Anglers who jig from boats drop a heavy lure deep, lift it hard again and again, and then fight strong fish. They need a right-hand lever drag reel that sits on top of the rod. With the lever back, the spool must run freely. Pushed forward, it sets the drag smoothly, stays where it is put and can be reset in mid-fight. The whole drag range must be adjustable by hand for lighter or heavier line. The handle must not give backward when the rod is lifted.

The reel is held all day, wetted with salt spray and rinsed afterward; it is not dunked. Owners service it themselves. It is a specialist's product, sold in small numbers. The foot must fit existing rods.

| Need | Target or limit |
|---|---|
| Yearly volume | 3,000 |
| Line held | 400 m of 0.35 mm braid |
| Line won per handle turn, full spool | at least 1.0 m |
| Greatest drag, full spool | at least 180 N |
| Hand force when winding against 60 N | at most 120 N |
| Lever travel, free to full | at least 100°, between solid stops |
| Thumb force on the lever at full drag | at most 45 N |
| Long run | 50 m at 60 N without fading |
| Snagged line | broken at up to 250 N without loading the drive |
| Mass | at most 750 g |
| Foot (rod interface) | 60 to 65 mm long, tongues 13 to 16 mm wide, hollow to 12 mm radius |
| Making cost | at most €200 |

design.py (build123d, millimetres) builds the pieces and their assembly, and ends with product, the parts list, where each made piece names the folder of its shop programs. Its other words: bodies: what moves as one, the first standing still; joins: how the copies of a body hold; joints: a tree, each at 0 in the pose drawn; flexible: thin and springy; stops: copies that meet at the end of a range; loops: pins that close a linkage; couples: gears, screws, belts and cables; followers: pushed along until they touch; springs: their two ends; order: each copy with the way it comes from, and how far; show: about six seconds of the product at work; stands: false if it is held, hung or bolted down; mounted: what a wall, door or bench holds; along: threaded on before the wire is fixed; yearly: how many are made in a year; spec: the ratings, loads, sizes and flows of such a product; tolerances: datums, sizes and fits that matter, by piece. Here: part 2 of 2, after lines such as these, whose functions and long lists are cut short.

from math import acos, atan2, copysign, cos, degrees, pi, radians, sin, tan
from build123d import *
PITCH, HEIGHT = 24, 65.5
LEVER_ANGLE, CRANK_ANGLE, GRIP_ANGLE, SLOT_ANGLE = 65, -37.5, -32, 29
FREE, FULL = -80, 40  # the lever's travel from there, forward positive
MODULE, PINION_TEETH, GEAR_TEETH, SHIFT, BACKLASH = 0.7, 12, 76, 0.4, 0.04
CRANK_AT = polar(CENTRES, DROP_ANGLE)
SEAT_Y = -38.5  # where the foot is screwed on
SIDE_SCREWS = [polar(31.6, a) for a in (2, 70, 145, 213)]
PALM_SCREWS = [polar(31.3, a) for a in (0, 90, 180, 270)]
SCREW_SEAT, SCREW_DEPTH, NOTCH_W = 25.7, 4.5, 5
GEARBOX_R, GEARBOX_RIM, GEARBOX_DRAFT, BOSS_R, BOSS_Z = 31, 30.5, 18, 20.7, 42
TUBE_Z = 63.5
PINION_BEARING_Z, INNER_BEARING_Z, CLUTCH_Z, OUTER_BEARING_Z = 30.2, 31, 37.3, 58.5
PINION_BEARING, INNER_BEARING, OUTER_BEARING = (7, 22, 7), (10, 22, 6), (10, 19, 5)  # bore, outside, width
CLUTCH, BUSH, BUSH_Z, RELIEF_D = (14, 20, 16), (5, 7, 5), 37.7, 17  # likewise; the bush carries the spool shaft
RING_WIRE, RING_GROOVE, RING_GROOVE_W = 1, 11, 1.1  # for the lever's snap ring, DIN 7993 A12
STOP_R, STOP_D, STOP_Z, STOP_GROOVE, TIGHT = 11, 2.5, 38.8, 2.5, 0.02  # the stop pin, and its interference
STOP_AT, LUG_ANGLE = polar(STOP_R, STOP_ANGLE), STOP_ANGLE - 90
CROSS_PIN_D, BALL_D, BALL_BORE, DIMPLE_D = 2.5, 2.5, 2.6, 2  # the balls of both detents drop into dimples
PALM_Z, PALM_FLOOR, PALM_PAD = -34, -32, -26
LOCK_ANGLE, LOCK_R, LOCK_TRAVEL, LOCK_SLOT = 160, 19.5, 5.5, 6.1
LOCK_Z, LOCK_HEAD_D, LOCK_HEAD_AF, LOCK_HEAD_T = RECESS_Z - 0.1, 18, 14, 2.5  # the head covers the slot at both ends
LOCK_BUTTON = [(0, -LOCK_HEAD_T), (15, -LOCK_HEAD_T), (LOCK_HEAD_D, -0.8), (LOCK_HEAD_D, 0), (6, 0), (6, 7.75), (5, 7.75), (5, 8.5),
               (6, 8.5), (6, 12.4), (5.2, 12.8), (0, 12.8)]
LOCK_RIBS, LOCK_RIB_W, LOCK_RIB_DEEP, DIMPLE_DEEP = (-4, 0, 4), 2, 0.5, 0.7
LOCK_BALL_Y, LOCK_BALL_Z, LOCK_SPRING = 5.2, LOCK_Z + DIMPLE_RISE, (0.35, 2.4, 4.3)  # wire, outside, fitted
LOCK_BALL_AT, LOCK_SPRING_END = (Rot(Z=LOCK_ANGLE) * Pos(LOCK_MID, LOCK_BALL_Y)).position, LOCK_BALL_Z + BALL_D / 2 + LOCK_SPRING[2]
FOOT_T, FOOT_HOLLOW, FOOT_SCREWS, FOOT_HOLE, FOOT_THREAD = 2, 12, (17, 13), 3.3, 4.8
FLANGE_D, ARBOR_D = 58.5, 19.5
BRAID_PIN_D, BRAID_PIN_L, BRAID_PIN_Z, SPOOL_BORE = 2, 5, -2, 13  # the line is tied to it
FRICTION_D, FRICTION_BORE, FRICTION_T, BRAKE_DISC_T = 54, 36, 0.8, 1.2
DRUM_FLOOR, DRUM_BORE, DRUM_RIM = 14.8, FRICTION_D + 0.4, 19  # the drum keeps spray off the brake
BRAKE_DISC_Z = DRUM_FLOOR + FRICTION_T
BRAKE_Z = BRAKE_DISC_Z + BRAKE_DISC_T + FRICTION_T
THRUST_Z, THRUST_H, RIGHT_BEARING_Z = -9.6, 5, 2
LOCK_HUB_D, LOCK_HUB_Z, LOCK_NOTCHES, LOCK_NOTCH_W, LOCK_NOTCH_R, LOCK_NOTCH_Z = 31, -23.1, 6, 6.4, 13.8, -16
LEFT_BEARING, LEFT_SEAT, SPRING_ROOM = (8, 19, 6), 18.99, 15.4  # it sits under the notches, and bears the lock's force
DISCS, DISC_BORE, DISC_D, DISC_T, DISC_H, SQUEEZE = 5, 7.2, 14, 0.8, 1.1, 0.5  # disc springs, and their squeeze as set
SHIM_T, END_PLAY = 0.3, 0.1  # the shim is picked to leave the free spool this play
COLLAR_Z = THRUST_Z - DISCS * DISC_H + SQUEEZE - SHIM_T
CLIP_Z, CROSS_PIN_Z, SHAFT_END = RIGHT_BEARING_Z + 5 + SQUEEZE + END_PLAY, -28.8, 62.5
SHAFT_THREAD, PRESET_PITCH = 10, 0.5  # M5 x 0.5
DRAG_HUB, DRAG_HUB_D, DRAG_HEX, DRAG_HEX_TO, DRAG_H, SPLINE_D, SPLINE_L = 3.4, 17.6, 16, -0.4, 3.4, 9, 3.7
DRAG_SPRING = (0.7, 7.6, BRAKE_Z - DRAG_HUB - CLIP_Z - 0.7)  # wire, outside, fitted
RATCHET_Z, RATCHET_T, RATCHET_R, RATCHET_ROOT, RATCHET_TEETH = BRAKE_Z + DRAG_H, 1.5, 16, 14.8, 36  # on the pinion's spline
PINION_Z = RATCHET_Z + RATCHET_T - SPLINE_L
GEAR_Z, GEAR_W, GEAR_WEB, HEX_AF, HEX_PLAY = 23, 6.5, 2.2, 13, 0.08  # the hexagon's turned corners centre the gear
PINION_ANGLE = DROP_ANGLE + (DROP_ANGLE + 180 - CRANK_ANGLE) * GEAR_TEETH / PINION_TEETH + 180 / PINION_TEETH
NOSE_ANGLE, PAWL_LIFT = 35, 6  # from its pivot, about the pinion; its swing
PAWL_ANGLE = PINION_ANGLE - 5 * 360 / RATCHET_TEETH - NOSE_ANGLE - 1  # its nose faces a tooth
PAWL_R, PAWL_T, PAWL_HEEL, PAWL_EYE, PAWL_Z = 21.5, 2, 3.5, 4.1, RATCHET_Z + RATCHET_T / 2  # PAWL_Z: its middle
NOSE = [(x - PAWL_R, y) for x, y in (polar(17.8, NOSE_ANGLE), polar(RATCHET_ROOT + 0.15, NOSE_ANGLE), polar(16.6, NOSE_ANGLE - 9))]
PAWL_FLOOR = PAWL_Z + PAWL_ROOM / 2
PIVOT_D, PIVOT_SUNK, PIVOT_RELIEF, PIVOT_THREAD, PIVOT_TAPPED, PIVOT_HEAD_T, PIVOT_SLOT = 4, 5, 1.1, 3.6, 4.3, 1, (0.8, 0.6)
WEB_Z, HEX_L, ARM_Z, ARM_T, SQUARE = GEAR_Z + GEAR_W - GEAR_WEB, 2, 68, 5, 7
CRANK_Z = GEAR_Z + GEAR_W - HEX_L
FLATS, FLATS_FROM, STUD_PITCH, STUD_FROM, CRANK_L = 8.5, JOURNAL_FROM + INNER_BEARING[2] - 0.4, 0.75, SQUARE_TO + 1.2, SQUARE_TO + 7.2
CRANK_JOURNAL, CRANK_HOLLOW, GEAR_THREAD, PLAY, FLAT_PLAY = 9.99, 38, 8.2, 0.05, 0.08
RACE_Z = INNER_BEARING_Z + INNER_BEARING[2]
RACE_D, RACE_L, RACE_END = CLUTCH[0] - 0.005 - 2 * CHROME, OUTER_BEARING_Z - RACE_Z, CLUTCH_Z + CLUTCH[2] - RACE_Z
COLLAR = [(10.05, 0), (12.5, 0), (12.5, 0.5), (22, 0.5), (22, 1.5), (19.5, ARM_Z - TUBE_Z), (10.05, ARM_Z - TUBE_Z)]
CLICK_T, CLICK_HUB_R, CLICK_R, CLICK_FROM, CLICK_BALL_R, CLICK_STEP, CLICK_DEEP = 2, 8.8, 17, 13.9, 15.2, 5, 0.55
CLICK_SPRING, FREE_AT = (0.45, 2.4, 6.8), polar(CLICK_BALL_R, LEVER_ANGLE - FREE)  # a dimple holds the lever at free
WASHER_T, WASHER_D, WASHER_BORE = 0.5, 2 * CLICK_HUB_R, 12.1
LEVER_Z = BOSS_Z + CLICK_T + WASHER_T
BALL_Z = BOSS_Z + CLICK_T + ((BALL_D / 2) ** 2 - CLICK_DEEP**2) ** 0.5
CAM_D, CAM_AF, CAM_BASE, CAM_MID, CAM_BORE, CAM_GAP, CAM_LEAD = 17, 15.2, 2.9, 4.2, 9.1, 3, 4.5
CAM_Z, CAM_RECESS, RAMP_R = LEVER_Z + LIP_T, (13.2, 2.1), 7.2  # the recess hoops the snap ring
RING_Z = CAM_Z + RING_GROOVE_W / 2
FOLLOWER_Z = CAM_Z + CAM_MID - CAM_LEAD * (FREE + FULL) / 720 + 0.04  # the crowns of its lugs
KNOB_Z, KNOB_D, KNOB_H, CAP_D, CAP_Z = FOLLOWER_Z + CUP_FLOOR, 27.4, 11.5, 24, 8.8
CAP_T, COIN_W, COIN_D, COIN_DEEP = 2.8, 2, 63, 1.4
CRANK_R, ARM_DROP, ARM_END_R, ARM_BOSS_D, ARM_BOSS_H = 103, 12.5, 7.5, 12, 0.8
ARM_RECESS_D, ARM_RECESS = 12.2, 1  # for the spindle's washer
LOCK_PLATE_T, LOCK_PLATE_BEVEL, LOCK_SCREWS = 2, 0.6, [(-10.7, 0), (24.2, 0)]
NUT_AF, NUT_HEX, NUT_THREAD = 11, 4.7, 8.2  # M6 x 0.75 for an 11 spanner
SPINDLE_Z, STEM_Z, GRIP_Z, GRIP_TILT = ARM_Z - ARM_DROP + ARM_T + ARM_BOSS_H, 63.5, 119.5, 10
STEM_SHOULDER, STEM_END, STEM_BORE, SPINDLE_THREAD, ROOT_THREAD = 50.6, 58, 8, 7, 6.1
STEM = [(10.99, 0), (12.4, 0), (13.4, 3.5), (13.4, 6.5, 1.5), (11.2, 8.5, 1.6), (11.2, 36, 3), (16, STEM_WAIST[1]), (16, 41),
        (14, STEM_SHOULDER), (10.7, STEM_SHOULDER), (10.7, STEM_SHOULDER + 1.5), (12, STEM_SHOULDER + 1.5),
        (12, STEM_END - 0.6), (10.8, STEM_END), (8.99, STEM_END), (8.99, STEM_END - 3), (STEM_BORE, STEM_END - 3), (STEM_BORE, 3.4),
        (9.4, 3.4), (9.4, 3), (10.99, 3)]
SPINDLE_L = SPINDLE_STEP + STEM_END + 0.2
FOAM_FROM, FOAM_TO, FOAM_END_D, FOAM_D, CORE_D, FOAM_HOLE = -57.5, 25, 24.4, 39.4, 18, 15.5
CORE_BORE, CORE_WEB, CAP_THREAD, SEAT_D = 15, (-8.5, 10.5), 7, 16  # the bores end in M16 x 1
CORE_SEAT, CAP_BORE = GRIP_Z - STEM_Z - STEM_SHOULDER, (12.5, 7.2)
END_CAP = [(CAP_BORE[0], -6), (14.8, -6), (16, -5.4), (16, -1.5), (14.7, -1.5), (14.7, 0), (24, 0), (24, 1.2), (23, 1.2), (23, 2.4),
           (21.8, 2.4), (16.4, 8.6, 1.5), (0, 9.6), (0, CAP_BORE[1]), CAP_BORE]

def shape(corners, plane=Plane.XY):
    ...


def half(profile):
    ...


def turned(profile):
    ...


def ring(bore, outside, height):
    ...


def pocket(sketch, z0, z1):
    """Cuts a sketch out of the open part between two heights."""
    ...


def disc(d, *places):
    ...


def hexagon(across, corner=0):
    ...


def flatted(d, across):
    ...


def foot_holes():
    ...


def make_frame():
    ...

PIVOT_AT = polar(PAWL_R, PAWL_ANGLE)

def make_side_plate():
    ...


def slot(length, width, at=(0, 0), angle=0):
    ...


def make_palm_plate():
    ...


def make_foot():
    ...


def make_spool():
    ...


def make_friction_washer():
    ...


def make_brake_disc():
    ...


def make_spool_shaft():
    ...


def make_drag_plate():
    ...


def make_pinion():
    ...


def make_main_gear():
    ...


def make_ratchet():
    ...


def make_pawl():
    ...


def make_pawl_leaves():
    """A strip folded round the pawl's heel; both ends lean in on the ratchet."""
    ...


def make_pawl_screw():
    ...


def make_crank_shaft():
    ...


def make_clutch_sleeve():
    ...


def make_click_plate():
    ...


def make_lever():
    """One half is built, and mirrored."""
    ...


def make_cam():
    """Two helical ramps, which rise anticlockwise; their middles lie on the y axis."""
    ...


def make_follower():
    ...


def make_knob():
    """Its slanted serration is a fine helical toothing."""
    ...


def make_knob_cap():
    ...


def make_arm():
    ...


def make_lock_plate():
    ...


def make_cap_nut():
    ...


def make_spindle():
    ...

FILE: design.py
STEM_WAY = Rot(Y=90 - GRIP_TILT)  # from the grip's axis toward the arm

def make_grip_core():
    with BuildPart() as core:
        revolve(half([(0, FOAM_FROM), (CORE_D, FOAM_FROM), (CORE_D, FOAM_TO), (0, FOAM_TO)]))
        for end, web in zip((FOAM_FROM, FOAM_TO), CORE_WEB):
            pocket(disc(CORE_BORE), web, end)
            pocket(disc(CORE_BORE + 1), end - copysign(CAP_THREAD, end), end)
        extrude(STEM_WAY * disc(12), 12, both=True, mode=Mode.SUBTRACT)
        extrude(STEM_WAY * Pos(Z=CORE_SEAT) * disc(SEAT_D), 10, mode=Mode.SUBTRACT)
    return core.part


def grip_section():
    with BuildSketch(Plane.XZ) as sketch:
        with BuildLine():
            ends = (FOAM_END_D / 2, FOAM_FROM), (FOAM_END_D / 2, FOAM_TO)
            ThreePointArc(ends[0], (FOAM_D / 2, (FOAM_FROM + FOAM_TO) / 2), ends[1])
            Polyline(ends[0], (CORE_D / 2, FOAM_FROM), (CORE_D / 2, FOAM_TO), ends[1])
        make_face()
    return sketch.sketch


def make_grip():
    with BuildPart() as grip:
        revolve(grip_section())
        extrude(STEM_WAY * disc(FOAM_HOLE), 25, mode=Mode.SUBTRACT)
    return grip.part

def dimples():
    """For off and for on, on both sides, so that the button fits either way round."""
    return [(i * LOCK_TRAVEL / 2, k * LOCK_BALL_Y) for i in (-1, 1) for k in (-1, 1)]

def make_lock_button():
    with BuildPart() as button:
        revolve(half(LOCK_BUTTON))
        pocket(disc(LOCK_HEAD_D + 2) - flatted(LOCK_HEAD_D + 1, LOCK_HEAD_AF), -LOCK_HEAD_T, 0)
        pocket(disc(DIMPLE_D, *dimples()), -DIMPLE_DEEP, 0)
        for x in LOCK_RIBS:
            pocket(slot(LOCK_HEAD_D, LOCK_RIB_W, (x, 0), 90), -LOCK_HEAD_T, LOCK_RIB_DEEP - LOCK_HEAD_T)
    return button.part


def make_collar():
    return turned(COLLAR)


def make_stem():
    return turned(STEM)


def make_end_cap():
    return turned(END_CAP)


def make_lever_washer():
    return ring(WASHER_BORE, WASHER_D, WASHER_T)


def make_spring(wire, outside, fitted):
    return ring(outside - 2 * wire, outside, fitted)


# Bought parts
def make_bearing(bore, outside, width):
    """Inner ring, and outer ring with its balls and shields."""
    race, rim = bore + 0.32 * (outside - bore), outside - 0.3 * (outside - bore)
    track = [(race, 0.35 * width), (race - 0.5, 0.5 * width), (race, 0.65 * width)]
    return (turned([(bore, width, 0.25), (bore, 0, 0.25), (race, 0), *track, (race, width)]),
            turned([(race + 0.06, width - 0.3), (rim, width - 0.3), (rim, width), (outside, width, 0.25), (outside, 0, 0.25), (rim, 0),
                    (rim, 0.3), (race + 0.06, 0.3), *[(d + 0.06, z) for d, z in track]]))


def make_disc_springs():
    """Stacked in alternation, and drawn as squeezed."""
    high = DISC_H - SQUEEZE / DISCS
    with BuildPart() as stack:
        for k in range(DISCS):
            near, far = (k * high, (k + 1) * high - DISC_T)[::-1 if k % 2 else 1]
            revolve(half([(DISC_BORE, near - 0.005), (DISC_D, far - 0.005), (DISC_D, far + DISC_T + 0.005),
                          (DISC_BORE, near + DISC_T + 0.005)]))
    return stack.part


def make_screw(d, length, head_d, head_h, crown, socket=0):
    """A hexagon socket of that size, or a cross recess."""
    with BuildPart() as screw:
        revolve(half([(0, -length), (0.76 * d, -length), (d, 0.12 * d - length), (d, 0), (head_d, 0),
                      (head_d, head_h, crown), (0, head_h)]))
        for recess in [hexagon(socket)] if socket else [slot(1.25 * d, 0.25 * d, angle=a) for a in (0, 90)]:
            pocket(recess, 0.4 * head_h, head_h)
    return screw.part


def make_pin(d, length):
    return turned([(0, 0), (0.8 * d, 0), (d, 0.1 * d), (d, length - 0.1 * d), (0.8 * d, length), (0, length)])


def make_clip(groove, outside, gap):
    with BuildPart() as clip:
        extrude(disc(outside) - disc(groove), 0.7)
        pocket(shape([(0, -gap / 2), (9, -gap / 2), (9, gap / 2), (0, gap / 2)]), 0, 0.7)
    return clip.part


def make_braid_pin():
    return turned([(0, 0), (1.6, 0), (BRAID_PIN_D, 0.2), (BRAID_PIN_D, BRAID_PIN_L), (3.6, BRAID_PIN_L), (3.6, BRAID_PIN_L + 1.3, 1.2),
                   (0, BRAID_PIN_L + 1.3)])


def make_snap_ring():
    with BuildPart() as snap:
        revolve(Plane.XZ * disc(RING_WIRE, ((RING_GROOVE + RING_WIRE) / 2, 0)), revolution_arc=330)
    return snap.part


def make_o_ring():
    with BuildPart() as seal:
        Torus(7, 0.75)
    return seal.part


def make_ball():
    with BuildPart() as ball:
        Sphere(BALL_D / 2)
    return ball.part


REEL = Plane((0, 0, HEIGHT), x_dir=(0, -cos(radians(PITCH)), sin(radians(PITCH))), z_dir=(-1, 0, 0)).location
CRANK = REEL * Pos(CRANK_AT) * Rot(Z=CRANK_ANGLE)
HANDLE = CRANK * Pos(CRANK_R, 0)
GRIP = HANDLE * Pos(Z=GRIP_Z) * Rot(Z=GRIP_ANGLE - CRANK_ANGLE) * Rot(Y=90 + GRIP_TILT)
LEVER = REEL * Rot(Z=LEVER_ANGLE)
LOCK = REEL * Rot(Z=LOCK_ANGLE) * Pos(LOCK_R, 0)
SHAFT = REEL * Rot(Z=LOCK_ANGLE)
FOOT = REEL * Pos(Y=SEAT_Y) * Rot(X=-90)
DOG = REEL * Rot(Z=PAWL_ANGLE) * Pos(PAWL_R, 0, PAWL_Z) * Rot(Z=-PAWL_LIFT)
MESH = REEL * Rot(Z=PINION_ANGLE)
FLIP = Rot(X=180)

if __name__ == "__main__":
    up = lambda z: Pos(Z=z)
    body_screw, button_screw = make_screw(2.5, 8, 4.5, 2.5, 0.3, 2), make_screw(3, 6, 5.7, 1.65, 1.4, 2)
    palm_screw, plate_screw, end_cap = make_screw(2, 8, 3.8, 2, 0.2, 1.5), make_screw(2, 6, 4, 1.6, 0.9), make_end_cap()
    spool_bearing, drag_bearing, pinion_bearing = make_bearing(6, 15, 5), make_bearing(5, 13, 4), make_bearing(*PINION_BEARING)
    gear_bearing, crank_bearing = make_bearing(*INNER_BEARING), make_bearing(*OUTER_BEARING)
    stem_bearing, tip_bearing, friction_washer = make_bearing(7, 11, 3), make_bearing(5, 9, 3), make_friction_washer()
    hub_bearing = make_bearing(*LEFT_BEARING)
    assembly = Compound(children=[
        REEL * make_frame(),  # Frame
        REEL * make_side_plate(),  # Side plate
        REEL * make_palm_plate(),  # Palm plate
        FOOT * make_foot(),  # Foot
        *[FOOT * Pos(x, y, -FOOT_T) * FLIP * button_screw for x, y in foot_holes()],  # Foot screw, thread lock
        *[REEL * Pos(x, y, SCREW_SEAT) * body_screw for x, y in SIDE_SCREWS],  # Body screw
        *[REEL * Pos(x, y, -SCREW_SEAT) * FLIP * palm_screw for x, y in PALM_SCREWS],  # Palm screw
        LOCK * up(LOCK_Z) * make_lock_button(),  # Lock button
        LOCK * up(PALM_PAD) * ring(6.1, 12, 0.5),  # Lock washer
        LOCK * up(PALM_PAD + 0.5) * make_clip(5, 11, 4.1),  # Lock clip
        REEL * Pos(LOCK_BALL_AT) * up(LOCK_BALL_Z) * make_ball(),  # Lock ball
        REEL * Pos(LOCK_BALL_AT) * up(LOCK_BALL_Z + BALL_D / 2) * make_spring(*LOCK_SPRING),  # Lock spring
        SHAFT * make_spool(),  # Spool
        SHAFT * Pos(SPOOL_BORE / 2, 0, BRAID_PIN_Z) * Rot(Y=90) * make_braid_pin(),  # Braid pin
        *[SHAFT * up(z) * friction_washer for z in (DRUM_FLOOR, BRAKE_Z - FRICTION_T)],  # Friction washer
        MESH * up(BRAKE_DISC_Z) * make_brake_disc(),  # Brake disc
        REEL * up(RIGHT_BEARING_Z) * spool_bearing[0],  # Spool bearing inner ring
        REEL * up(RIGHT_BEARING_Z) * spool_bearing[1],  # Spool bearing outer ring
        REEL * up(LOCK_HUB_Z) * hub_bearing[0],  # Spool hub bearing inner ring
        REEL * up(LOCK_HUB_Z) * hub_bearing[1],  # Spool hub bearing outer ring
        SHAFT * make_spool_shaft(),  # Spool shaft
        SHAFT * Pos(0, 7, CROSS_PIN_Z) * Rot(X=90) * make_pin(CROSS_PIN_D, 14),  # Cross pin
        REEL * up(COLLAR_Z) * ring(7, 13, SHIM_T),  # Spring shim
        REEL * up(COLLAR_Z + SHIM_T) * make_disc_springs(),  # Disc spring stack
        REEL * up(THRUST_Z) * ring(7, 14.8, 1.5),  # Thrust bearing shaft washer
        REEL * up(THRUST_Z + 1.5) * ring(7.2, 15, THRUST_H - 1.5),  # Thrust bearing housing washer
        REEL * up(CLIP_Z) * make_clip(5.7, 8.6, 1.5),  # Spool circlip
        REEL * up(CLIP_Z + 0.7) * make_spring(*DRAG_SPRING),  # Separation spring
        MESH * up(BRAKE_Z) * make_drag_plate(),  # Drag plate
        REEL * up(BRAKE_Z - DRAG_HUB) * drag_bearing[0],  # Drag plate bearing inner ring
        REEL * up(BRAKE_Z - DRAG_HUB) * drag_bearing[1],  # Drag plate bearing outer ring
        MESH * up(PINION_Z) * make_pinion(),  # Pinion
        REEL * up(PINION_BEARING_Z) * pinion_bearing[0],  # Pinion bearing inner ring
        REEL * up(PINION_BEARING_Z) * pinion_bearing[1],  # Pinion bearing outer ring
        REEL * up(BUSH_Z) * ring(*BUSH),  # Shaft bush
        CRANK * up(CRANK_Z) * make_crank_shaft(),  # Crank shaft
        CRANK * up(GEAR_Z) * make_main_gear(),  # Main gear
        CRANK * up(WEB_Z - 1) * ring(5.3, 15, 1),  # Gear washer
        CRANK * up(WEB_Z - 1) * FLIP * make_screw(5, 8, 9.5, 2.75, 2.3, 3),  # Gear screw, thread lock
        CRANK * up(INNER_BEARING_Z) * gear_bearing[0],  # Gear bearing inner ring
        CRANK * up(INNER_BEARING_Z) * gear_bearing[1],  # Gear bearing outer ring
        CRANK * up(OUTER_BEARING_Z) * crank_bearing[0],  # Crank bearing inner ring
        CRANK * up(OUTER_BEARING_Z) * crank_bearing[1],  # Crank bearing outer ring
        CRANK * up(CLUTCH_Z) * ring(CLUTCH[0] + 0.02, *CLUTCH[1:]),  # Roller clutch
        CRANK * up(RACE_Z) * make_clutch_sleeve(),  # Clutch sleeve
        MESH * up(RATCHET_Z) * make_ratchet(),  # Ratchet
        DOG * make_pawl(),  # Pawl
        DOG * make_pawl_leaves(),  # Pawl leaves
        REEL * Pos(*PIVOT_AT, PAWL_FLOOR) * make_pawl_screw(),  # Pawl screw, thread lock
        REEL * Pos(*STOP_AT, STOP_Z) * make_pin(STOP_D, 8),  # Stop pin
        REEL * up(BOSS_Z) * make_click_plate(),  # Click plate
        REEL * up(BOSS_Z + CLICK_T) * make_lever_washer(),  # Lever washer
        LEVER * up(LEVER_Z) * make_lever(),  # Lever
        REEL * up(RING_Z) * make_snap_ring(),  # Lever snap ring
        LEVER * Pos(CLICK_BALL_R, 0, BALL_Z) * make_ball(),  # Click ball
        LEVER * Pos(CLICK_BALL_R, 0, BALL_Z + BALL_D / 2) * make_spring(*CLICK_SPRING),  # Click spring
        LEVER * up(CAM_Z) * make_cam(),  # Cam
        REEL * up(FOLLOWER_Z) * Rot(Z=LUG_ANGLE) * make_follower(),  # Follower
        REEL * up(KNOB_Z) * make_knob(),  # Preset knob
        REEL * up(KNOB_Z + 2.1) * make_o_ring(),  # Preset O-ring
        REEL * up(KNOB_Z + CAP_Z) * Rot(Z=SLOT_ANGLE) * make_knob_cap(),  # Knob cap
        CRANK * up(TUBE_Z) * make_collar(),  # Crank collar
        CRANK * up(ARM_Z) * make_arm(),  # Crank arm
        CRANK * up(ARM_Z + ARM_T) * make_cap_nut(),  # Cap nut
        CRANK * up(ARM_Z + ARM_T) * make_lock_plate(),  # Lock plate
        *[CRANK * Pos(x, y, ARM_Z + ARM_T + LOCK_PLATE_T) * plate_screw for x, y in LOCK_SCREWS],  # Lock plate screw, thread lock
        HANDLE * up(SPINDLE_Z) * make_spindle(),  # Grip spindle
        HANDLE * up(ARM_Z - ARM_DROP) * ring(5.3, 12, ARM_RECESS),  # Spindle washer
        HANDLE * up(ARM_Z - ARM_DROP) * FLIP * make_screw(5, 6, 9.5, 2.75, 2.3, 3),  # Spindle screw, thread lock
        HANDLE * up(STEM_Z) * make_stem(),  # Grip stem
        HANDLE * up(STEM_Z) * stem_bearing[0],  # Stem bearing inner ring
        HANDLE * up(STEM_Z) * stem_bearing[1],  # Stem bearing outer ring
        HANDLE * up(STEM_Z + STEM_END - 3) * tip_bearing[0],  # Tip bearing inner ring
        HANDLE * up(STEM_Z + STEM_END - 3) * tip_bearing[1],  # Tip bearing outer ring
        HANDLE * up(SPINDLE_Z + SPINDLE_L) * ring(3.2, 7, 0.5),  # Tip washer
        HANDLE * up(SPINDLE_Z + SPINDLE_L + 0.5) * button_screw,  # Tip screw, thread lock
        GRIP * make_grip_core(),  # Grip core
        GRIP * make_grip(),  # Grip
        GRIP * up(FOAM_TO) * end_cap,  # End cap
        GRIP * up(FOAM_FROM) * FLIP * end_cap,  # End cap
    ])


def at(place, x=0, y=0, z=0):
    return tuple((place * Pos(x, y, z)).position)


def way(place, x, y, z):
    return tuple(Vector(at(place, x, y, z)) - Vector(at(place)))


def made(name, material, finish, *threads):
    piece = {"folder": name.split(",")[0].lower().replace(" ", "_"), "material": material, "finish": finish}
    return {name: piece | ({"threads": list(threads)} if threads else {})}


def thread(male, d, pitch, z0, z1, place=Pos()):
    return {"male": male, "d": d, "pitch": pitch, "from": at(place, z=z0), "to": at(place, z=z1)}


def bought(name, part, **more):
    return {name: {"bought": part, "finish": "stainless steel", **more}}


def rings(name, part, grams, **more):
    return (bought(f"{name} inner ring", part, grams=0.3 * grams, **more)
            | bought(f"{name} outer ring", part, grams=0.7 * grams, **more))


def both(name):
    return [f"{name} inner ring-1", f"{name} outer ring-1"]


def copies(name, count):
    return [f"{name}-{n + 1}" for n in range(count)]


def put(names, side, travel=30):
    return {"put": [n if n[0] == "@" or n[-1].isdigit() else n + "-1" for n in ([names] if isinstance(names, str) else names)],
            "from": side, "travel": travel}


def first(name):
    return {"put": [name + "-1"]}


def joint(name, kind, on, moves, place, axis, **more):
    return {"name": name, "type": kind, "on": on, "moves": moves, "at": at(place), "axis": axis, **more}


ALUMINIUM, WIRE = "aluminium 6061-T6", "stainless steel 304"
HARD_STAINLESS = "stainless steel 420"
BLACK, GOLD, CLEAR = (f"{colour} anodised aluminium" for colour in ("#141416", "#d49a22", "clear"))
MARINE, STRIP, BRIGHT = "stainless steel 316", "stainless spring steel 301", "stainless steel"
NEAR, FAR, DOWN = way(REEL, 0, 0, 1), way(REEL, 0, 0, -1), way(REEL, 0, -1, 0)  # crank side, palm side, rod side
LIFT = CAM_LEAD / 360  # mm a degree
STRIKE, LINE = 70, 210  # N: the line's pull in winding, and at full drag
CLAMP = round(LINE * FLANGE_D / 2 / (3 * 0.15 * (FRICTION_D + FRICTION_BORE) / 4))  # N, on three greased faces
PAWL_LOAD = round(LINE * FLANGE_D / (RATCHET_R + RATCHET_ROOT))  # N

product = {
    "name": "Lever drag fishing reel",
    "yearly": 3000,
    "pieces": {
        **made("Frame", ALUMINIUM, BLACK), **made("Side plate", ALUMINIUM, BLACK), **made("Palm plate", ALUMINIUM, BLACK),
        **made("Foot", STRIP, "polished stainless steel"),
        **made("Lock button", MARINE, BRIGHT),
        **made("Spool", ALUMINIUM, GOLD),
        **made("Friction washer", "phenolic laminate", "#262626 plastic"),  # greased carbon cloth in phenolic resin
        **made("Brake disc", STRIP, BRIGHT),
        **made("Spool shaft", HARD_STAINLESS, BRIGHT,
               thread(True, 5, PRESET_PITCH, SHAFT_END - SHAFT_THREAD, SHAFT_END)),
        **made("Separation spring", WIRE, BRIGHT), **made("Lock spring", WIRE, BRIGHT), **made("Click spring", WIRE, BRIGHT),
        **made("Drag plate", HARD_STAINLESS, BRIGHT),
        **made("Pinion", HARD_STAINLESS, BRIGHT), **made("Main gear", HARD_STAINLESS, BRIGHT),
        **made("Crank shaft", HARD_STAINLESS, BRIGHT, thread(True, 6, STUD_PITCH, STUD_FROM, CRANK_L)),
        **made("Clutch sleeve", "bearing steel 100Cr6", "chrome"),  # the rollers need 58 HRC, which 420 doesn't reach
        **made("Ratchet", HARD_STAINLESS, BRIGHT), **made("Pawl", HARD_STAINLESS, BRIGHT),
        "Pawl leaves": {"folder": "pawl_leaves", "material": "phosphor bronze", "finish": "bronze", "flexible": True},
        **made("Pawl screw, thread lock", MARINE, BRIGHT, thread(True, 2.5, 0.45, PIVOT_SUNK + PIVOT_RELIEF, PIVOT_SUNK + PIVOT_THREAD)),
        **made("Click plate", STRIP, BRIGHT), **made("Lever washer", "PTFE", "white plastic"),
        **made("Lever", ALUMINIUM, BLACK), **made("Cam", HARD_STAINLESS, BRIGHT), **made("Follower", HARD_STAINLESS, BRIGHT),
        **made("Preset knob", ALUMINIUM, BLACK, thread(False, 5, PRESET_PITCH, 0, 8), thread(False, CAP_D, 0.5, CAP_Z, KNOB_H)),

        **made("Knob cap", ALUMINIUM, GOLD, thread(True, CAP_D, 0.5, 0, CAP_T)),

        **made("Crank collar", ALUMINIUM, CLEAR), **made("Crank arm", "aluminium 7075-T6", BLACK),
        **made("Cap nut", MARINE, BRIGHT, thread(False, 6, STUD_PITCH, 0, NUT_THREAD)), **made("Lock plate", ALUMINIUM, GOLD),
        **made("Grip spindle", HARD_STAINLESS, BRIGHT),
        **made("Grip stem", ALUMINIUM, GOLD, thread(True, 12, 1, STEM_SHOULDER + 1.5, STEM_END)),
        **made("Grip core", ALUMINIUM, CLEAR, thread(False, 12, 1, -9, 5.4, STEM_WAY),
               thread(False, 16, 1, FOAM_FROM, FOAM_FROM + CAP_THREAD), thread(False, 16, 1, FOAM_TO - CAP_THREAD, FOAM_TO)),
        **made("Grip", "foam", "#1c1c1c foam"),
        **made("End cap", ALUMINIUM, BLACK, thread(True, 16, 1, -6, -1.5)),
        **bought("Foot screw, thread lock", "ISO7380 M3x6"), **bought("Gear screw, thread lock", "ISO7380 M5x8"),
        **bought("Spindle screw, thread lock", "ISO7380 M5x6"), **bought("Tip screw, thread lock", "ISO7380 M3x6"),
        **bought("Body screw", "ISO4762 M2.5x8", finish="blackened steel", material=MARINE),
        **bought("Palm screw", "ISO4762 M2x8"), **bought("Lock plate screw, thread lock", "ISO7045 M2x6"),
        **bought("Spindle washer", "washer NF E25-514 M5 M, 5.3 x 12 x 1", material=MARINE), **bought("Tip washer", "ISO7089 M3"),
        **bought("Braid pin", "round-head grooved pin 2 x 5, ISO 8746", material=MARINE),
        **bought("Shaft bush", "wrapped composite bush 5 x 7 x 5", material="bronze with PTFE lining", finish="bronze", grams=0.7),
        **bought("Lever snap ring", "round wire snap ring DIN 7993 A12, on a shaft 12, wire 1", material=STRIP, flexible=True),
        **bought("Cross pin", "centre-grooved pin 2.5 x 14, ISO 8742", material="stainless steel 303"),
        **bought("Stop pin", "hardened dowel pin 2.5 m6 x 8, ISO 8734 C1", material="hardened stainless steel"),
        **bought("Spring shim", "shim ring 7 x 13 x 0.3, DIN 988", material=STRIP),
        **bought("Lock washer", "shim ring 6 x 12 x 0.5, DIN 988", material=STRIP),
        **bought("Lock clip", "DIN6799 5"), **bought("Click ball", "BALL 2.5"), **bought("Lock ball", "BALL 2.5"),
        **bought("Preset O-ring", "ORING 12.5x1.5", finish="black rubber", material="rubber NBR"),
        **bought("Gear washer", "large washer ISO7093 M5, 15 x 1", material="stainless steel 304"),
        **bought("Spool circlip", "shaft circlip DIN 471 6 x 0.7, groove 5.7 x 0.8",
                 material=STRIP, flexible=True),
        **bought("Disc spring stack", "5 disc springs DIN 2093 A, 14 x 7.2 x 0.8, 797 N",
                 material=STRIP),
        **bought("Roller clutch", "drawn cup roller clutch HF1416, 14 x 20 x 16, 17.3 Nm",
                 material="hardened stainless steel", grams=13),
        **bought("Thrust bearing shaft washer", "thrust ball bearing F7-15M, 7 x 15 x 5", material="hardened stainless steel"),
        **bought("Thrust bearing housing washer", "thrust ball bearing F7-15M, 7 x 15 x 5", material="hardened stainless steel", grams=2.4),
        **rings("Spool bearing", "BEARING 696", 3.9), **rings("Drag plate bearing", "BEARING 695", 2.4),
        **rings("Pinion bearing", "BEARING 627", 12.5), **rings("Gear bearing", "BEARING 6900", 9.5),
        **rings("Crank bearing", "BEARING 6800", 5.4), **rings("Spool hub bearing", "BEARING 698", 7.3),
        **rings("Stem bearing", "ball bearing MR117, 7 x 11 x 3", 0.8, material="hardened stainless steel"),
        **rings("Tip bearing", "ball bearing MR95, 5 x 9 x 3", 0.6, material="hardened stainless steel"),
    },
    "bodies": {
        "frame": ["Frame-1"],
        "crank": ["Crank shaft-1", "Main gear-1", "Gear washer-1", "Gear screw, thread lock-1", "Clutch sleeve-1",
                  "Gear bearing inner ring-1", "Crank bearing inner ring-1", "Crank collar-1", "Crank arm-1", "Cap nut-1", "Lock plate-1",
                  *copies("Lock plate screw, thread lock", 2), "Grip spindle-1", "Spindle washer-1", "Spindle screw, thread lock-1",
                  "Stem bearing inner ring-1", "Tip bearing inner ring-1", "Tip washer-1", "Tip screw, thread lock-1"],
        "grip": ["Grip stem-1", "Stem bearing outer ring-1", "Tip bearing outer ring-1", "Grip core-1", "Grip-1", *copies("End cap", 2)],
        "pinion": ["Pinion-1", "Ratchet-1", "Pinion bearing inner ring-1", "Drag plate-1", "Drag plate bearing outer ring-1"],
        "disc": ["Brake disc-1"],
        "pawl": ["Pawl-1", "Pawl leaves-1"],
        "lever": ["Lever-1", "Cam-1"],
        "ball": ["Click ball-1"],
        "follower": ["Follower-1"],
        "knob": ["Preset knob-1", "Preset O-ring-1", "Knob cap-1"],
        "shaft": ["Spool shaft-1", "Cross pin-1", "Spring shim-1", "Spool circlip-1"],
        "sleeve": ["Spool bearing inner ring-1", "Spool hub bearing inner ring-1", "Thrust bearing shaft washer-1"],
        "spool": ["Spool-1", "Braid pin-1", "Spool bearing outer ring-1", "Spool hub bearing outer ring-1", "Thrust bearing housing washer-1",
                  *copies("Friction washer", 2)],
        "lock": ["Lock button-1", "Lock washer-1", "Lock clip-1"],
        "lock ball": ["Lock ball-1"],
    },
    "joins": [
        ["Grip-1", "Grip core-1", "glue"],
        *[[n, "Grip core-1", "glue"] for n in ("Grip stem-1", *copies("End cap", 2))],  # screwed in with thread lock
        ["Cross pin-1", "Spool shaft-1", "press"], ["Braid pin-1", "Spool-1", "press"], ["Stop pin-1", "Side plate-1", "press"],
        ["Roller clutch-1", "Side plate-1", "press"],  # with retaining compound, between a shoulder and the gear bearing
        ["Shaft bush-1", "Side plate-1", "press"],
        *[[f"{n} bearing outer ring-1", "Side plate-1", "press"] for n in ("Pinion", "Gear", "Crank")],
        ["Spool bearing outer ring-1", "Spool-1", "press"],
        ["Spool hub bearing outer ring-1", "Spool-1", "press"],  # against a shoulder, with medium-strength retaining compound
        ["Drag plate bearing outer ring-1", "Drag plate-1", "press"],
        ["Stem bearing outer ring-1", "Grip stem-1", "press"], ["Tip bearing outer ring-1", "Grip stem-1", "press"],
    ],
    "joints": [
        # The clutch stops the crank at once, and bears the strike drag. Under more it winds up; within 2.4 degrees of the crank the
        # pawl lands, and takes the rest from the drag plate to the side plate, past gears and clutch.
        joint("wind", "hinge", "frame", "crank", CRANK, FAR, holds_by="hand"),  # it turns forward only
        joint("grip", "hinge", "crank", "grip", HANDLE, FAR, holds_by="hand"),
        joint("pinion", "hinge", "frame", "pinion", REEL, FAR),
        joint("pawl", "hinge", "frame", "pawl", DOG, NEAR, range=[0, PAWL_LIFT], holds_by=["Pawl leaves-1", "Ratchet-1"]),
        joint("drag", "hinge", "frame", "lever", REEL, FAR, range=[FREE, FULL],
              holds_by=["Click ball-1", "Click plate-1"]),  # under load the greased cam and the washer lock it too
        joint("click", "slide", "lever", "ball", LEVER * Pos(CLICK_BALL_R, 0, BALL_Z), NEAR, range=[-0.45, 0.2]),
        joint("lift", "slide", "frame", "follower", REEL * Pos(Z=FOLLOWER_Z), NEAR, range=[FREE * LIFT - 0.05, FULL * LIFT + 0.05]),
        joint("preset", "screw", "shaft", "knob", REEL, FAR, pitch=PRESET_PITCH, range=[-5400, 180], comes_out=True,
              holds_by=["Preset O-ring-1", "Follower-1"], after={"drag": FREE}),  # from -500 on the shaft rests, and it screws off
        joint("draw", "slide", "follower", "shaft", REEL, NEAR, range=[-0.68, 0.3]),
        joint("squeeze", "slide", "shaft", "sleeve", REEL, NEAR, range=[-0.6, SQUEEZE]),
        joint("spool", "hinge", "sleeve", "spool", REEL, FAR),
        joint("slip", "hinge", "spool", "disc", REEL * Pos(Z=BRAKE_DISC_Z + BRAKE_DISC_T / 2), NEAR),
        joint("detent", "slide", "frame", "lock ball", REEL * Pos(LOCK_BALL_AT) * Pos(Z=LOCK_BALL_Z), NEAR, range=[-0.1, 0.6]),
        joint("lock", "slide", "frame", "lock", LOCK * Pos(Z=LOCK_Z), way(LOCK, -1, 0, 0), range=[0, LOCK_TRAVEL],
              holds_by=["Lock ball-1", "Lock button-1"]),  # it goes in only where a notch of the spool faces it
    ],
    "stops": [{"joint": "drag", "at": end, "between": ["Lever-1", "Stop pin-1"]} for end in (FREE, FULL)]
    + [{"joint": "lock", "at": end, "between": ["Lock button-1", "Palm plate-1"]} for end in (0, LOCK_TRAVEL)]
    + [{"joint": "pawl", "at": end, "between": ["Pawl-1", other]} for end, other in ((0, "Side plate-1"), (PAWL_LIFT, "Ratchet-1"))],
    "loops": [{"between": ["pinion", "disc"], "type": "slot", "at": at(MESH, 0, DRAG_HEX / 2, BRAKE_DISC_Z + BRAKE_DISC_T / 2),
               "axis": way(MESH, 0, 1, 0), "along": NEAR}],  # the disc slides along the drag plate's hexagon, and turns with it
    "couples": [
        {"follows": "pinion", "drive": "wind", "ratio": -GEAR_TEETH / PINION_TEETH, "between": ["Pinion-1", "Main gear-1"]},
        # A disc clutch on one axis, clamped by the disc springs: it slips at the set drag and opens at free
        {"follows": "spool", "drive": "pinion", "ratio": 1, "between": ["Friction washer-2", "Drag plate-1"], "friction": True},
    ],
    "followers": [
        {"joint": "detent", "between": ["Lock ball-1", "Lock button-1"], "toward": -1},
        {"joint": "click", "between": ["Click ball-1", "Click plate-1"], "toward": -1},
        {"joint": "lift", "between": ["Follower-1", "Cam-1"], "toward": -1},
        {"joint": "draw", "between": ["Preset knob-1", "Follower-1"], "toward": -1},
        {"joint": "squeeze", "between": ["Friction washer-2", "Drag plate-1"], "toward": 1},
    ],
    "springs": [
        {"copy": "Lock spring-1", "from": ["lock ball", at(REEL * Pos(LOCK_BALL_AT), z=LOCK_BALL_Z + BALL_D / 2)],
         "to": ["frame", at(REEL * Pos(LOCK_BALL_AT), z=LOCK_SPRING_END)]},
        {"copy": "Click spring-1", "from": ["ball", at(LEVER, CLICK_BALL_R, 0, BALL_Z + BALL_D / 2)],
         "to": ["lever", at(LEVER, CLICK_BALL_R, 0, BALL_Z + BALL_D / 2 + CLICK_SPRING[2])]},
        {"copy": "Separation spring-1", "from": ["shaft", at(REEL, z=CLIP_Z + 0.7)],
         "to": ["frame", at(REEL, z=BRAKE_Z - DRAG_HUB)]},  # through the drag plate's bearing and the pinion
        {"copy": "Disc spring stack-1", "from": ["shaft", at(REEL, z=COLLAR_Z + SHIM_T)], "to": ["sleeve", at(REEL, z=THRUST_Z)]},
    ],
    "order": [
        first("Frame"), put("Foot", DOWN), put(copies("Foot screw, thread lock", 4), DOWN),
        {"group": "palm", "steps": [first("Palm plate"), put("Lock spring", FAR), put("Lock ball", FAR), put("Lock button", FAR),
                                    put("Lock washer", NEAR), put("Lock clip", way(LOCK, -1, 0, 0), 8)]},
        put("@palm", FAR), put(copies("Palm screw", 4), FAR),
        {"group": "spool", "steps": [first("Spool"), put("Braid pin", way(SHAFT, 1, 0, 0)), put(both("Spool bearing"), NEAR),
                                     put("Friction washer", NEAR)]},
        {"group": "brake", "steps": [first("Drag plate"), put(both("Drag plate bearing"), FAR)]},
        {"group": "shaft", "steps": [
            first("Spool shaft"), put("Spring shim", NEAR, 90),
            put("Disc spring stack", NEAR, 90), put(["Thrust bearing shaft washer", "Thrust bearing housing washer"], NEAR, 90),
            put("@spool", NEAR, 90), put("Spool circlip", NEAR, 60), put(both("Spool hub bearing"), FAR),
            put("Cross pin", way(SHAFT, 0, 1, 0)), put("Separation spring", NEAR, 60),
            put("Brake disc", NEAR, 60), put("Friction washer-2", NEAR, 60), put("@brake", NEAR, 60)]},
        put("@shaft", NEAR, 60),
        {"group": "dog", "steps": [first("Pawl"), put("Pawl leaves", way(DOG, 0, -1, 0), 12), put("Ratchet", way(DOG, -1, 0, 0), 12)]},
        {"group": "gearbox", "steps": [
            first("Side plate"), put("Stop pin", NEAR), put("Shaft bush", FAR), put(both("Pinion bearing"), FAR), put("Roller clutch", FAR, 40),
            put(both("Gear bearing"), FAR), put("Crank shaft", FAR, 65), put("Clutch sleeve", NEAR, 45),
            put(both("Crank bearing"), NEAR), put("Pinion", FAR), put("Main gear", FAR), put("Gear washer", FAR),
            put("Gear screw, thread lock", FAR), put("@dog", FAR), put("Pawl screw, thread lock", FAR)]},
        put("@gearbox", NEAR, 50),  # a turn of the crank shaft finds the drag plate's spline
        put(copies("Body screw", 4), NEAR, 50),
        put("Click plate", NEAR), put("Lever washer", NEAR),
        {"group": "lever", "steps": [first("Lever"), put("Click spring", FAR), put("Click ball", FAR)]},
        put("@lever", NEAR, 40), put("Lever snap ring", NEAR), put("Cam", NEAR), put("Follower", NEAR),
        {"group": "knob", "steps": [first("Preset knob"), put("Preset O-ring", FAR), put("Knob cap", NEAR)]},
        put("@knob", NEAR),  # screwed on, like the knob cap, the end caps, the grip and the cap nut
        {"group": "grip", "steps": [first("Grip core"), put("Grip", way(GRIP, 0, 0, 1), 90),
                                    put("End cap-1", way(GRIP, 0, 0, 1)), put("End cap-2", way(GRIP, 0, 0, -1))]},
        {"group": "stem", "steps": [first("Grip stem"), put(both("Stem bearing"), FAR), put(both("Tip bearing"), NEAR),
                                    put("Grip spindle", FAR, 65), put("Tip washer", NEAR), put("Tip screw, thread lock", NEAR),
                                    put("@grip", NEAR, 45)]},
        {"group": "arm", "steps": [first("Crank arm"), put("@stem", NEAR), put("Spindle washer", FAR),
                                   put("Spindle screw, thread lock", FAR)]},
        put("Crank collar", NEAR), put("@arm", NEAR), put("Cap nut", NEAR), put("Lock plate", NEAR),
        put(copies("Lock plate screw, thread lock", 2), NEAR),
    ],
    "show": [{"move": {"drag": FREE}, "seconds": 1}, {"move": {"drag": FULL}, "seconds": 1.2},
             {"move": {"wind": 720, "grip": -720}, "seconds": 4, "steady": True}],
    "tolerances": {  # the flats that drive the clutch's sleeve
        "Crank shaft": {"features": [{"at": [0, side * FLATS / 2, FLATS_FROM + 10], "place": 0.02} for side in (-1, 1)]},
        "Clutch sleeve": {"features": [{"at": [0, side * (FLATS / 2 + FLAT_PLAY), RACE_L / 2], "place": 0.05} for side in (-1, 1)]},
    },
    "spec": {
        "grams": 600, "use": "held, outdoor, salt water",
        "work": [{"drive": "wind", "by": "hand", "out": "spool", "travel": 360 * GEAR_TEETH / PINION_TEETH, "newtons": STRIKE * FLANGE_D / 2},
                 {"drive": "drag", "by": "hand", "out": "lift", "travel": (FULL - FREE) * LIFT, "newtons": CLAMP}],
        "loads": [{"on": "Spool-1", "newtons": LINE, "way": way(REEL, 1, 0, 0), "at": at(REEL, 0, ARBOR_D / 2)},
                  {"on": "Pawl-1", "newtons": PAWL_LOAD, "way": way(DOG, -NOSE[1][0], -NOSE[1][1], 0), "at": at(DOG, *NOSE[1])},
                  {"joint": "wind", "newtons": 120}, {"joint": "drag", "newtons": 100}],
    },
    "stands": False,
    "mounted": ["Foot-1"],
}
